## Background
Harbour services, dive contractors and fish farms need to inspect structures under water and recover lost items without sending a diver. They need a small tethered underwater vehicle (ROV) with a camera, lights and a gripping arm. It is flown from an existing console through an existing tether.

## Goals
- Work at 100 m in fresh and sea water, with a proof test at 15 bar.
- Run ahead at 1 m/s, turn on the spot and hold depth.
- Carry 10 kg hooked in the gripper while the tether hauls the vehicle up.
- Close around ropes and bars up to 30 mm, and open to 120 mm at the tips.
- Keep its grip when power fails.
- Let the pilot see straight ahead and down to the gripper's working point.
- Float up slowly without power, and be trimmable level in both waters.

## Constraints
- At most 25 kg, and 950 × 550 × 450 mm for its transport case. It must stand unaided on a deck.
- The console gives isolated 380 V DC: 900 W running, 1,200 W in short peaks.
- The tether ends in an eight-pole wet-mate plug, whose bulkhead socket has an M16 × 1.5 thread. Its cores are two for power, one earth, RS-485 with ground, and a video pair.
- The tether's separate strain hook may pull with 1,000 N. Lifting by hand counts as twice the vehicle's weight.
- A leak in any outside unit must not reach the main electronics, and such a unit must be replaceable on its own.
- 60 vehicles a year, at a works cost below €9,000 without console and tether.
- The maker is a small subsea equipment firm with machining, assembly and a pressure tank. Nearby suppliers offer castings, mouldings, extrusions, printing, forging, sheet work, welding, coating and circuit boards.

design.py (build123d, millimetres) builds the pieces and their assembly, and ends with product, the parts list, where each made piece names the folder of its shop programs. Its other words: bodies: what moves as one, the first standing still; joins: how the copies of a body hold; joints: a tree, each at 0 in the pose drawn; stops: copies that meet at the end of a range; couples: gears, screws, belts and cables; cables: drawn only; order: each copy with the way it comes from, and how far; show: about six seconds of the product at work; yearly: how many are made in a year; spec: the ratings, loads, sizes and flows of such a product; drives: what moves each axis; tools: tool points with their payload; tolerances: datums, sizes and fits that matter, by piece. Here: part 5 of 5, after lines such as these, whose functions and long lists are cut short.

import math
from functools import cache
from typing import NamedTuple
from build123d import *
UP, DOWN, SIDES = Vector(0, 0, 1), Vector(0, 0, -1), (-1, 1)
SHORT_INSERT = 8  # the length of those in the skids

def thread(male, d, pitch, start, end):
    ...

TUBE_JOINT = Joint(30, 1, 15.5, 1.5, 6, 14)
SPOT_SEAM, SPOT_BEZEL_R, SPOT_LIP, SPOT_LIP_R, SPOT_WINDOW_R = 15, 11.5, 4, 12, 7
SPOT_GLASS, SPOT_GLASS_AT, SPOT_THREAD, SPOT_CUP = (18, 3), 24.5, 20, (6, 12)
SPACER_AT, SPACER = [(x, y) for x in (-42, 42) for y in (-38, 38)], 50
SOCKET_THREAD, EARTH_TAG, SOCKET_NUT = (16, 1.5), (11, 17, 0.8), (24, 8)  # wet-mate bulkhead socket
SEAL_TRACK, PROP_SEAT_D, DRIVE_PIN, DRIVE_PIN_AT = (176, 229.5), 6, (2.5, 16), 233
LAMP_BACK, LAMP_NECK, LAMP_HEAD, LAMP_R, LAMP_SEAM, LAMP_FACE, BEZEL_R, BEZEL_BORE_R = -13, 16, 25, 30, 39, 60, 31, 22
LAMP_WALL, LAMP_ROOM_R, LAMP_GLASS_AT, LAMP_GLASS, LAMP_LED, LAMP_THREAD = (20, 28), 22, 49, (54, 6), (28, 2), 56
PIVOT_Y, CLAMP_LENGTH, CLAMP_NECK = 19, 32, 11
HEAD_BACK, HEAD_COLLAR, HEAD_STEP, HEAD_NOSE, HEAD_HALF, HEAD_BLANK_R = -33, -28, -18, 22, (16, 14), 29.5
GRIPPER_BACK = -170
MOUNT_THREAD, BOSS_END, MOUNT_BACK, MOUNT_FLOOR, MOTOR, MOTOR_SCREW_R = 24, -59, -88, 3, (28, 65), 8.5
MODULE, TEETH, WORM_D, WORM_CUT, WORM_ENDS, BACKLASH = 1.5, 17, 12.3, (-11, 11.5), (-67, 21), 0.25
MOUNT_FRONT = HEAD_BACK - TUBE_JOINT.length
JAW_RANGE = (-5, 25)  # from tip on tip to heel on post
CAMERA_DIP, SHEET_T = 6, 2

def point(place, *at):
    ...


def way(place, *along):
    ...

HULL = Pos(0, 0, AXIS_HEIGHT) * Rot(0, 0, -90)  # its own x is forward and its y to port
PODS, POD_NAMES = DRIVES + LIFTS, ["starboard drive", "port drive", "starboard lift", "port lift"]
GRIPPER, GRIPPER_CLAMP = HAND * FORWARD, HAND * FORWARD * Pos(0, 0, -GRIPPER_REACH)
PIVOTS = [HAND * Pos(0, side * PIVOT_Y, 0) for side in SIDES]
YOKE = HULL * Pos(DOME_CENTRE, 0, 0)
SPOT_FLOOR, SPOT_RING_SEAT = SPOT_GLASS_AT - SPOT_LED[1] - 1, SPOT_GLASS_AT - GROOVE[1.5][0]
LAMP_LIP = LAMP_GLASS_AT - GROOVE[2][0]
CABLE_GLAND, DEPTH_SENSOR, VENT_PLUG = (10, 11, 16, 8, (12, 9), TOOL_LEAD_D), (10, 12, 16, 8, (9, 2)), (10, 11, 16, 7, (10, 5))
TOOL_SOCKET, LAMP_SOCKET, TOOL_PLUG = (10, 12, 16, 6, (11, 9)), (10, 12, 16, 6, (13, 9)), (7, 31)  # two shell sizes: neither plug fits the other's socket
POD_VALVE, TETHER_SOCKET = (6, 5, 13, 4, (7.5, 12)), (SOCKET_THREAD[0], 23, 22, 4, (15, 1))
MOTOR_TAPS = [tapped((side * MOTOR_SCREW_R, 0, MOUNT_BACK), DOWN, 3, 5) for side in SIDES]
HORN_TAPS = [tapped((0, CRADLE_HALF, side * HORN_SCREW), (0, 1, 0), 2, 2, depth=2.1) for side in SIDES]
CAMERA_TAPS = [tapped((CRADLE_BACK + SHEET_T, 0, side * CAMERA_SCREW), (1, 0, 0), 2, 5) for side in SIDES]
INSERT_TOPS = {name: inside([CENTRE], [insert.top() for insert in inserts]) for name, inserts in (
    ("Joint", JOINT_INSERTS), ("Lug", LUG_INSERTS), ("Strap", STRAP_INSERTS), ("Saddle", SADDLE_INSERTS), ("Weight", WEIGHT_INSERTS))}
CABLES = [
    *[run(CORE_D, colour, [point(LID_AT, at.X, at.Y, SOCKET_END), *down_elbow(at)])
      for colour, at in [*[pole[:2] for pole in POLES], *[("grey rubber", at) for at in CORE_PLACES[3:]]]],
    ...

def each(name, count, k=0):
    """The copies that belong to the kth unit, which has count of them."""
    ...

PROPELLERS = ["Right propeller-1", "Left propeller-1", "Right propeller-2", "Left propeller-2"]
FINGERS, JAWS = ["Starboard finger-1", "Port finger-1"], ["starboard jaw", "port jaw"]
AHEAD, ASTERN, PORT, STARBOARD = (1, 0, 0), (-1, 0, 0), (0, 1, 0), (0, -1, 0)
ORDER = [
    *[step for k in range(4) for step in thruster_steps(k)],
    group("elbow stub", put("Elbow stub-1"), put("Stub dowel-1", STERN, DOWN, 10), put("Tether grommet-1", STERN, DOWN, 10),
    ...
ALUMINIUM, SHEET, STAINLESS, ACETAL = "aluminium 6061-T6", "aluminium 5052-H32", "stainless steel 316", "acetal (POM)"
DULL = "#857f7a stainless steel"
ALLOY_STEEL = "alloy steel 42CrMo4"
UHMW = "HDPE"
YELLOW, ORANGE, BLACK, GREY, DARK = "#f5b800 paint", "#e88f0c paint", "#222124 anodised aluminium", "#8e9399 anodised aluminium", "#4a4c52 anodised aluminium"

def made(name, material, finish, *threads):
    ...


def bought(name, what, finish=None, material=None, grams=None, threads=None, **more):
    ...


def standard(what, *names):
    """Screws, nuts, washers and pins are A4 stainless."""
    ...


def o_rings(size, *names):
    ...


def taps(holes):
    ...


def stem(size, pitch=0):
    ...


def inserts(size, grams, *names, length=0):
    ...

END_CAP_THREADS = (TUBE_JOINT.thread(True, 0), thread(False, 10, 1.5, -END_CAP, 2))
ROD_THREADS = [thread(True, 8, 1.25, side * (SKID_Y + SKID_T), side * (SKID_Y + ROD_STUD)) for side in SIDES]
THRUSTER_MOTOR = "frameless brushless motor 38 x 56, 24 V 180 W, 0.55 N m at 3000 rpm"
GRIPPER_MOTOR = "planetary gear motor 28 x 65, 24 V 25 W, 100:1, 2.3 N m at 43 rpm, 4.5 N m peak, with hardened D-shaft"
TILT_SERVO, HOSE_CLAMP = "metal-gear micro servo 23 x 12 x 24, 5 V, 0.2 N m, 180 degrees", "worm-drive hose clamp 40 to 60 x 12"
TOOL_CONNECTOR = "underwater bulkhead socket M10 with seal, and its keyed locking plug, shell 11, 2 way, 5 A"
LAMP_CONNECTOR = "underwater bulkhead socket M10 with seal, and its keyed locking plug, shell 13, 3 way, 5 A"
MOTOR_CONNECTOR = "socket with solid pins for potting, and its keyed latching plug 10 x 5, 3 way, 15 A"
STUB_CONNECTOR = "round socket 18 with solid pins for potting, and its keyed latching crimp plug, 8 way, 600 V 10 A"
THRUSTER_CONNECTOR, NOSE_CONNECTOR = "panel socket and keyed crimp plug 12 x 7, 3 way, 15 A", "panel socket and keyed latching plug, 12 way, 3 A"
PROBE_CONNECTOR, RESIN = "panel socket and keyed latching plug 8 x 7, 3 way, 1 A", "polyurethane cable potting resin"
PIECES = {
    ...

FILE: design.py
    **made("Front rod", STAINLESS, ORANGE, *ROD_THREADS), **made("Rod", ALUMINIUM, "aluminium", *ROD_THREADS), **made("Rod lever", STAINLESS, ORANGE),

    **made("Lamp clamp", STAINLESS, ORANGE), **made("Lamp body", ALUMINIUM, BLACK, TUBE_JOINT.thread(False, LAMP_BACK), thread(True, LAMP_THREAD, 1, LAMP_SEAM + 2, LAMP_LIP)),
    **made("Reflector", ALUMINIUM, "polished aluminium"), **made("Lamp bezel", ALUMINIUM, BLACK, thread(False, LAMP_THREAD, 1, LAMP_SEAM + 0.4, LAMP_GLASS_AT)),
    **made("Lamp cap", ALUMINIUM, "#e88f0c anodised aluminium", *END_CAP_THREADS), **made("Gripper cap", ACETAL, "#232125 plastic", *END_CAP_THREADS),
    **made("Gripper clamp", STAINLESS, ORANGE), **made("Gripper tube", STAINLESS, "black paint", TUBE_JOINT.thread(False, GRIPPER_BACK), TUBE_JOINT.thread(False, HEAD_BACK, -1)),
    **made("Jaw head", STAINLESS, "#7c868c stainless steel", TUBE_JOINT.thread(True, HEAD_BACK, -1), thread(True, MOUNT_THREAD, 1, BOSS_END, MOUNT_FRONT - 2)),
    **made("Worm", STAINLESS, "stainless steel"), **made("Seal backer", ACETAL, "white plastic"),
    **made("Motor mount", ALUMINIUM, "anodised aluminium", thread(False, MOUNT_THREAD, 1, BOSS_END - 1, MOUNT_FRONT)),
    **made("Coupling", ALLOY_STEEL, "blackened steel"), **made("Starboard finger", STAINLESS, DULL), **made("Port finger", STAINLESS, DULL),
    **made("Worm wheel", "phosphor bronze", "bronze"), **made("Finger pin", STAINLESS, "stainless steel"),
    **made("Spot bezel", ALUMINIUM, DARK, thread(False, SPOT_THREAD, 1, SPOT_SEAM, SPOT_RING_SEAT)), **made("Lamp sleeve", ACETAL, "black plastic"),
    **made("Cable cleat", ACETAL, "black plastic"), **made("Keel block", UHMW, "black plastic"), **made("Pitch plate", STAINLESS, "black paint"),
    **made("Thrust ring", "phosphor bronze", "bronze"),

    **o_rings("167x5.3", "Joint O-ring"), **o_rings("155x5.3", "Plug O-ring"), **o_rings("106x3", "Dome O-ring"), **o_rings("9.5x1.5", "Spot O-ring"),
    **o_rings("25x1.5", "Elbow O-ring"), **o_rings("25x2", "Pot O-ring"), **o_rings("15x1.5", "Glass O-ring"),
    **o_rings("44.5x2", "Lid O-ring"), **o_rings("32.5x2", "Cap O-ring"), **o_rings("39.5x2", "Pod O-ring"), **o_rings("20.5x2", "Port O-ring"), **o_rings("47x2", "Lamp O-ring"),
    **o_rings("28.5x1.5", "Tube O-ring"), **o_rings("12.5x2", "Stub O-ring", "Arm O-ring"), **o_rings("14x1.5", "Lead O-ring"),
    **inserts(4, 2.7, "Strap insert"), **inserts(5, 3.8, "Joint insert", "Lug insert"), **inserts(6, 6, "Saddle insert", "Weight insert"),
    **inserts(4, 1.8, "Pitch insert", length=SHORT_INSERT),
    **standard("ISO4762 M2x4", "Horn screw"), **standard("ISO4762 M2x6", "Camera screw", "Servo screw"), **standard("ISO4762 M3x6", "Unit screw", "Socket screw"),
    **standard("ISO4032 M2", "Servo nut"), **standard("ISO4762 M3x5", "Probe screw"), **standard("ISO4762 M3x10", "Yoke screw", "Pot screw"),
    **standard("ISO4762 M3x8", "Pod anode screw"),
    **standard("ISO4762 M3x12", "Lid screw"), **standard("ISO4762 M3x16", "Cap screw"), **standard("ISO4762 M3x20", "Converter screw", "Head screw"),
    **standard("ISO4762 M4x6", "Fork screw", "Clamp screw", "Earth screw"),
    **standard("ISO4762 M4x8", "Pin screw"), **standard("ISO4762 M4x10", "Spacer screw"), **standard("ISO4762 M4x12", "Tray screw"),
    **standard("ISO4762 M4x16", "Bracket screw", "Anode screw", "Cleat screw", "Pinch screw"), **standard("ISO4762 M4x20", "Pitch screw"),
    **standard("ISO4762 M4x25", "Stern screw"), **standard("ISO4762 M4x30", "Bow screw"), **standard("ISO4762 M4x90", "Elbow screw"),
    **standard("ISO4762 M5x25", "Skid screw"),
    **standard("ISO4762 M5x30", "Joint screw", "Lug screw"), **standard("ISO4762 M6x30", "Saddle screw"), **standard("dowel pin DIN 7 6 x 80", "Handle pin"),
    **standard("ISO4762 M6x50", "Weight screw"),
    **standard("ISO7380 M3x4", "Tail screw"), **standard("ISO7380 M3x6", "Board screw", "Motor screw", "Fill plug", "Arm plug", "Blind screw"),
    **standard("ISO7380 M3x10", "Duct screw"), **standard("ISO7380 M4x10", "Elbow plug"), **standard("ISO4035 M16x1.5", "Socket nut"),
    **standard("ISO7380 M4x20", "Strap screw"), **standard("ISO10642 M4x16", "Dome screw"), **standard("ISO4026 M3x4", "Spider set screw"),
    **standard("ISO4026 M4x5", "Coupling screw"), **standard("ISO2338 3x8", "Stub dowel"),
    **standard("ISO10511 M4", "Tray nut"), **standard("ISO7040 M6", "Propeller nut"), **standard("ISO7040 M8", "Rod nut"), **standard("ISO7089 M4", "Pin washer"),
    **standard("ISO7089 M5", "Skid washer"),
    **standard("ISO7089 M6", "Propeller washer"), **standard("wide washer ISO 7093 8.4 x 24 x 2", "Rod washer"), **standard("ISO2338 2.5x16", "Drive pin"),
    **standard("ISO2338 4x16", "Wheel dowel"), **standard("ISO2338 5x22", "Clamp pin", "Lever pin"), **standard("ISO2338 6x22", "Lever peg"),
    **standard("shim ring DIN 988 6 x 12 x 0.5", "Worm shim"), **standard("shim ring DIN 988 8 x 14 x 0.5", "Rotor shim"), **bought("Clinch nut", "CLINCH M3"),
    **bought("Standoff", "STANDOFF M3x8"), **bought("Pod bearing outer ring", "BEARING 608"), **bought("Pod bearing inner ring", "BEARING 608"),
    **bought("Worm bearing outer ring", "BEARING 698"), **bought("Worm bearing inner ring", "BEARING 698"),
    **bought("Thrust washer", "supporting ring DIN 988 S 8 x 14 x 1.2", "stainless steel", "stainless spring steel 301"),
    **bought("Lead grommet", "slit silicone sleeving 6.5 x 8.5 x 20", "black rubber", "silicone"),
    **bought("Port grommet", "slit flanged grommet 6 x 14.1 x 7", "black rubber", "silicone"),
    **bought("Tether grommet", "sleeve grommet 10 x 12.1 x 10", "black rubber", "silicone"),
    **bought("Pot grommet", "sleeve grommet 10 x 12.1 x 12", "black rubber", "silicone"),
    **bought("Arm potting", RESIN, "black rubber", "TPU", 1.8), **bought("Stub potting", RESIN, "black rubber", "TPU", 0.8),
    **bought("Tether potting", RESIN, "black rubber", "TPU", 5), **bought("Spot potting", RESIN, "black rubber", "TPU", 0.3),
    **bought("Plug seal", "bonded seal washer M4", "stainless steel", STAINLESS, 0.3),
    **bought("Fill seal", "bonded seal washer M3", "stainless steel", STAINLESS, 0.1), **bought("Arm seal", "bonded seal washer M3", "stainless steel", STAINLESS, 0.1),
    # Each seal bears the whole pressure; grease lies between the two of a shaft. A propeller shaft asks 11 bar m/s of them at 100 m.
    **bought("Shaft seal", "PTFE-lip rotary seal 7 x 16 x 7 in an FKM case, 25 bar, 30 bar m/s", "black rubber", "rubber FKM", 2),
    **bought("Worm seal", "PTFE-lip rotary seal 10 x 18 x 5 in an FKM case, 25 bar", "black rubber", "rubber FKM", 2),
    **bought("Anode", "zinc disc anode 30 x 10", "zinc", "zinc", 49), **bought("Pod anode", "zinc disc anode 12 x 4", "zinc", "zinc", 2.7),
    **bought("Circlip", "circlip DIN 472 19 x 1", "stainless steel", "stainless spring steel 301", 1, flexible=True),
    **bought("Thrust bush", "flanged plain bush 6 x 8 x 8", "bronze", "phosphor bronze", 2), **bought("Finger bush", "plain bush 6 x 8 x 16", "grey plastic", ACETAL, 0.5),
    **bought("Tilt bush", "flanged plain bush 3 x 4.5 x 3", "grey plastic", ACETAL, 0.1),
    **bought("Band clamp", HOSE_CLAMP, "stainless steel", STAINLESS, 11, flexible=True), **bought("Band screw", HOSE_CLAMP, "stainless steel", STAINLESS, 9),
    **bought("Tilt pivot", "shoulder screw 3 x 12, M2", "stainless steel", STAINLESS, 1, [thread(True, 2, 0.4, 0, -4)]),
    **bought("Tray spacer", "hexagon spacer M4 x 50, male and female", "aluminium", ALUMINIUM, 6, [thread(True, 4, 0.7, 0, -6), thread(False, 4, 0.7, SPACER, SPACER - 10)]),
    **bought("Tow eye", "eye bolt DIN 580 M8", "stainless steel", STAINLESS, 50, stem((8, 13))),
    **bought("Cable gland", "deep-water compression gland M10 for 5 mm cable, with seal", "#e88f0c anodised aluminium", ALUMINIUM, 12, stem(CABLE_GLAND)),
    **bought("Tool socket", TOOL_CONNECTOR, "stainless steel", STAINLESS, 16, stem(TOOL_SOCKET)), **bought("Tool plug", TOOL_CONNECTOR, "black plastic", ACETAL, 6),
    **bought("Lamp socket", LAMP_CONNECTOR, "stainless steel", STAINLESS, 19, stem(LAMP_SOCKET)), **bought("Lamp plug", LAMP_CONNECTOR, "black plastic", ACETAL, 7),
    **bought("Motor socket", MOTOR_CONNECTOR, "yellow plastic", "PA6 V0", 1), **bought("Motor plug", MOTOR_CONNECTOR, "yellow plastic", "PA6 V0", 1),
    **bought("Stub socket", STUB_CONNECTOR, "black plastic", "PA6 V0", 7), **bought("Stub plug", STUB_CONNECTOR, "black plastic", "PA6 V0", 7),
    **bought("Thruster socket", THRUSTER_CONNECTOR, "green plastic", "PA6 V0", 3), **bought("Thruster plug", THRUSTER_CONNECTOR, "green plastic", "PA6 V0", 3),
    **bought("Nose socket", NOSE_CONNECTOR, "black plastic", "PA6 V0", 6), **bought("Nose plug", NOSE_CONNECTOR, "black plastic", "PA6 V0", 5),
    **bought("Probe socket", PROBE_CONNECTOR, "white plastic", "PA6 V0", 2), **bought("Probe plug", PROBE_CONNECTOR, "white plastic", "PA6 V0", 1),
    **bought("Depth sensor", "depth sensor M10, 30 bar, 5 V, with seal", "stainless steel", STAINLESS, 16, stem(DEPTH_SENSOR)),
    **bought("Vent plug", "vacuum test plug M10, with seal", "stainless steel", STAINLESS, 16, stem(VENT_PLUG)),
    **bought("Test valve", "marine bronze leak test valve M6, with seal and insulating washer", "brass", "phosphor bronze", 7, stem(POD_VALVE)),
    **bought("Tether socket", "wet-mate bulkhead socket M16, 8 way, 600 V 10 A, with seal and moulded-in leads", "stainless steel", STAINLESS, 50,
             stem(TETHER_SOCKET, SOCKET_THREAD[1])),
    **bought("Thruster stator", THRUSTER_MOTOR, "copper", "electrical steel M270-35A", 270), **bought("Thruster rotor", THRUSTER_MOTOR, "steel", "steel C45", 110),
    **bought("Gripper motor", GRIPPER_MOTOR, "steel", "steel C45", 175, taps(MOTOR_TAPS)), **bought("Gripper motor shaft", GRIPPER_MOTOR, "steel", "steel C45", 5),
    **bought("Tilt servo", TILT_SERVO, "black plastic", "ABS", 12), **bought("Servo horn", TILT_SERVO, "black plastic", ALUMINIUM, 1.5, taps(HORN_TAPS)),
    **bought("Camera", "dual-lens 1080p camera module, 12 V 2 W", "black plastic", "ABS", 30, taps(CAMERA_TAPS)),
    **bought("Spot LED", "LED module with lens, 13 x 9, 24 V 3 W", "white plastic", "PC", 2), **bought("Spot glass", "toughened glass window 18 x 3", "clear", "glass", 1.9),
    **bought("Spot gasket", "rubber washer 14 x 18 x 1", "black rubber", "rubber EPDM"),
    **bought("Lamp LED", "LED module 28 x 2, 24 V 20 W, current-regulated", "white plastic", ALUMINIUM, 4),
    **bought("Lamp glass", "toughened glass window 54 x 6", "clear", "glass", 34),
    **bought("Lamp pad", "self-adhesive thermal pad 28 x 0.5", "grey rubber", "silicone"), **bought("Lamp gasket", "rubber washer 45 x 54 x 1", "black rubber", "rubber EPDM"),
    **bought("Converter", "full-brick DC converter, 200 to 425 V in, 24 V 1200 W out", "black plastic", ALUMINIUM, 250),
    **bought("Fuse holder", "two-pole fuse holder with 5 A 500 V DC fuses", "black plastic", "PBT-GF30 V0", 18),
    **bought("Input capacitor", "electrolytic capacitor 22 uF 450 V, 105 C, with 150k 2 W bleeder, in a screw-down holder", "black plastic", "PBT-GF30 V0", 10),
    **bought("Motor driver", "sensorless reversing brushless driver 24 V 20 A, with settable current limits", "blue paint", ALUMINIUM, 38),
    **bought("Compass", "compass and attitude sensor module 5 V", "black plastic", "ABS", 6),
    **bought("Video balun", "video balun with 12 V pass-through", "black plastic", "ABS", 14), **bought("Desiccant", "silica gel cartridge 30 g", "white plastic", "PP", 40),
    **bought("Earth terminal", "ring terminal M4", "tin", "copper", 0.3), **bought("Earth tag", "earth tag M16", "tin", "brass C260", 2),
    **bought("Leak probe", "leak probe 5 V", "blue plastic", "ABS", 2),
}

JOINS = [
    *[[f"Thruster stator-{n}", f"Pod tube-{n}", "glue"] for n in range(1, 5)], *[[f"Thruster rotor-{n}", f"Propeller shaft-{n}", "glue"] for n in range(1, 5)],
    *[[f"Drive pin-{n}", f"Propeller shaft-{n}", "press"] for n in range(1, 5)],
    *[[name, f"Propeller shaft-{k + 1}", "press"] for k in range(4) for name in each("Pod bearing inner ring", 2, k)],
    *[[f"{kind} potting-{n}", f"Lead {kind.lower()}-{n}", "glue"] for kind in ("Arm", "Stub") for n in (1, 2)],
    *[[f"Motor socket-{k + 1}", name, "glue"] for k, name in enumerate(each("Lead arm", 2) + each("Lead stub", 2))],
    ["Tether potting-1", "Elbow stub-1", "glue"], ["Stub socket-1", "Tether potting-1", "glue"], ["Stub dowel-1", "Elbow stub-1", "press"],
    ["Lamp sleeve-1", "Lamp body-1", "press"], ["Lamp clamp-1", "Lamp sleeve-1", "clamp"],
    *[join for n in (1, 2) for join in ([f"Handle foot-{n}", "Handle-1", "weld"], [f"Handle pin-{n}", "Centre section-1", "press"])],
    *[[seal, f"Pod tail-{k + 1}", "press"] for k in range(4) for seal in each("Shaft seal", 2, k)],
    *[[f"Strap-{k + 1}", f"Pod tube-{k + 3}", "clamp"] for k in range(2)],
    *[[band, other, "clamp"] for k in range(2) for band in each("Band clamp", 2, k) for other in (f"Pod tube-{k + 1}", f"Thruster bracket-{k + 1}")],
    *[[f"Spot {name}-{n}", f"Spot housing-{n}", "glue"] for n in (1, 2) for name in ("LED", "potting")], ["Lamp LED-1", "Lamp pad-1", "glue"], ["Lamp pad-1", "Lamp body-1", "glue"],
    *[[name, "Tray-1", "press"] for name in each("Standoff", 8) + each("Clinch nut", 14)], ["Tilt bush-1", "Camera yoke-1", "press"], ["Thrust bush-1", "Jaw head-1", "press"],
    *[[name, "Jaw head-1", "press"] for name in each("Worm seal", 2)], ["Worm bearing inner ring-1", "Worm-1", "press"],
    ["Circlip-1", "Jaw head-1", "snap"],
    *[[name, other, "press"] for k in range(2) for name in (f"Finger bush-{k + 1}", *each("Wheel dowel", 2, k)) for other in (FINGERS[k], f"Worm wheel-{k + 1}")],
    ["Clamp pin-1", "Gripper clamp-1", "press"], *[[f"Lever {name}-{n}", f"Rod lever-{n}", "press"] for n in (1, 2) for name in ("pin", "peg")],
    *[[f"Lead grommet-{n}", f"Pod head-{n}", "press"] for n in range(1, 5)], *[[f"Port grommet-{n}", f"Boss-{n}", "press"] for n in (1, 2)],
    ["Tether grommet-1", "Elbow stub-1", "press"], ["Pot grommet-1", "Tether pot-1", "press"],
    *[[f"Pod tail-{n}", f"Pod tube-{n}", "glue"] for n in range(1, 5)],  # the weak grade, which lets go at 30 N m
    *[[name, f"Pod tube-{k + 1}", "glue"] for k in range(4) for name in each("Head screw", 4, k)],
    *[[name, f"Spider-{k + 1}", "glue"] for k in range(4) for name in each("Spider set screw", 2, k) + each("Duct screw", 8, k)],
    *[[name, host, "glue"] for piece, count, host in (
        ("Coupling screw", 2, "Coupling-1"), ("Motor screw", 2, "Gripper motor-1"), ("Clamp screw", 4, "Gripper clamp-1"), ("Fork screw", 2, "Lamp clamp-1"),
        ("Pinch screw", 1, "Lamp clamp-1"), ("Elbow screw", 4, "Stern cap-1"), ("Pot screw", 4, "Tether elbow-1")) for name in each(piece, count)],
    *[[f"Cleat screw-{n}", f"Saddle-{n}", "glue"] for n in (1, 2)],
    *[[f"Pin screw-{n}", f"Finger pin-{n}", "glue"] for n in (1, 2)], ["Motor mount-1", "Jaw head-1", "glue"], ["Gripper tube-1", "Jaw head-1", "glue"],
    ["Tilt pivot-1", "Camera cradle-1", "glue"], ["Tow eye-1", "Stern cap-1", "glue"],
    *[[name, f"Pod head-{k + 1}", "glue"] for k, name in enumerate(each("Lead arm", 2) + each("Lead stub", 2))],
    *[[f"{name} screw-{n + 1}", f"{name} insert-{n + 1}", "glue"] for name in ("Lug", "Strap", "Saddle", "Joint") for n in range(len(INSERT_TOPS[name]))],
]

BODIES = {
    "vehicle": ["Centre section-1"],
    **{f"{name} propeller": [PROPELLERS[k], *each("Pod bearing inner ring", 2, k),
                             *[f"{piece}-{k + 1}" for piece in ("Propeller shaft", "Thruster rotor", "Rotor shim", "Long sleeve", "Drive pin",
                                                                "Propeller washer", "Propeller nut")]]
       for k, name in enumerate(POD_NAMES)},
    "camera": ["Camera cradle-1", "Camera-1", "Servo horn-1", "Tilt pivot-1", *each("Horn screw", 2), *each("Camera screw", 2)],
    "worm": ["Worm-1", "Worm shim-1", "Thrust washer-1", "Coupling-1", "Gripper motor shaft-1", *each("Coupling screw", 2), "Worm bearing inner ring-1"],
    **{JAWS[k]: [FINGERS[k], f"Worm wheel-{k + 1}", f"Finger bush-{k + 1}", *each("Wheel dowel", 2, k)] for k in range(2)},
}


def hinge(name, body, place, along, **more):
    return {"name": name, "type": "hinge", "on": "vehicle", "moves": body, "at": [round(v, 3) for v in place.position], "axis": [round(v, 6) for v in way(place, *along)], **more}


GRIP_POINT = [round(v, 2) for v in point(PIVOTS[0], 84, PIVOT_Y, 0)]
product = {
    "name": "Tethered grabbing ROV",
    "yearly": 60,
    "pieces": PIECES,
    "bodies": BODIES,
    "joins": JOINS,
    "joints": [
        *[hinge(name, f"{name} propeller", pod * Pos(0, 0, DRIVE_PIN_AT), UP) for name, pod in zip(POD_NAMES, PODS)],
        hinge("camera tilt", "camera", YOKE, PORT, range=[-90 - CAMERA_DIP, 90 - CAMERA_DIP]),
        hinge("grip", JAWS[0], PIVOTS[0], DOWN, range=list(JAW_RANGE)),
        hinge("port jaw", JAWS[1], PIVOTS[1], UP, range=list(JAW_RANGE)),
        hinge("worm", "worm", GRIPPER, UP),
    ],
    "stops": [{"joint": "grip", "at": JAW_RANGE[1], "between": [FINGERS[0], "Jaw head-1"]},
              {"joint": "grip", "at": JAW_RANGE[0], "between": FINGERS}],
    "couples": [{"follows": "worm", "drive": "grip", "ratio": -TEETH, "between": ["Worm-1", "Worm wheel-1"]},
                {"follows": "port jaw", "drive": "worm", "ratio": -1 / TEETH, "between": ["Worm wheel-2", "Worm-1"]}],
    "drives": [
        # Held fast at 3000 rpm, a propeller takes 0.53 N m and pushes 60 N; the drive pair gives over 1 m/s.
        *[{"joint": name, "by": [f"Thruster stator-{k + 1}", f"Thruster rotor-{k + 1}"], "rated": 0.55, "peak": 0.8, "speed": 18000} for k, name in enumerate(POD_NAMES)],
        {"joint": "camera tilt", "by": ["Tilt servo-1", "Servo horn-1"], "rated": 0.1, "peak": 0.2, "speed": 60},
        # 2.3 N m, or 2.9 at the current limit, x 17 x 0.3 for worm and thrust bush at a friction of 0.15, shared by both fingers: 50 N at each tip.
        # The two hold a grip by their friction; freeing it takes 1 N m, or 3.2 if the friction has risen from 0.09 to 0.25, and gets 4.3.
        {"joint": "grip", "by": ["Gripper motor-1", "Gripper motor shaft-1"], "rated": 11.5, "peak": 14.5, "speed": 15},
    ],
    # The rated load is hooked behind the shut tips and hauled up under water by the tether; a smooth block that is only pinched slips at about 4 kg.
    "tools": [{"on": FINGERS[0], "at": GRIP_POINT, "payload_kg": 10}],
    # Each wheel is centred in its finger by the bush and timed in a jig; the dowel holes are then drilled and reamed through both, and the two stay a pair.
    "tolerances": {"together": [["Starboard finger", "Worm wheel"], ["Port finger", "Worm wheel"]]},
    "cables": CABLES,
    "order": ORDER,
    "show": [
        {"move": {"starboard drive": 1080, "port drive": -1080, "starboard lift": 720, "port lift": -720, "camera tilt": -50, "grip": JAW_RANGE[1]}, "seconds": 2.2},
        {"move": {"starboard drive": 1800, "port drive": -1800, "starboard lift": 1080, "port lift": -1080, "camera tilt": 55}, "seconds": 1.8},
        {"light": True, "seconds": 0.3},
        {"move": {"grip": JAW_RANGE[0], "starboard lift": 360, "port lift": -360}, "seconds": 1.6},
        {"move": {"starboard drive": 720, "port drive": -720, "starboard lift": -720, "port lift": 720, "camera tilt": 0}, "seconds": 1.5},
    ],
    # Its centre of mass lies 20 mm under its centre of buoyancy. A pitch plate moved to the other end tilts it 1.3 degrees, so it is trimmed level from 7.5 either way.
    # Hull, dome and stern cap are sized for 100 m and a test at 15 bar.
    "spec": {"grams": 22300, "volts": 380, "watts": 900, "ip": 68,
             "loads": [{"on": "Tow eye-1", "newtons": 1000, "way": [round(v) for v in way(HULL, *ASTERN)]}, {"on": "Handle-1", "newtons": 440, "way": [0, 0, 1]},
                       {"on": FINGERS[0], "newtons": 100, "way": [0, 0, -1], "at": GRIP_POINT}]},
}
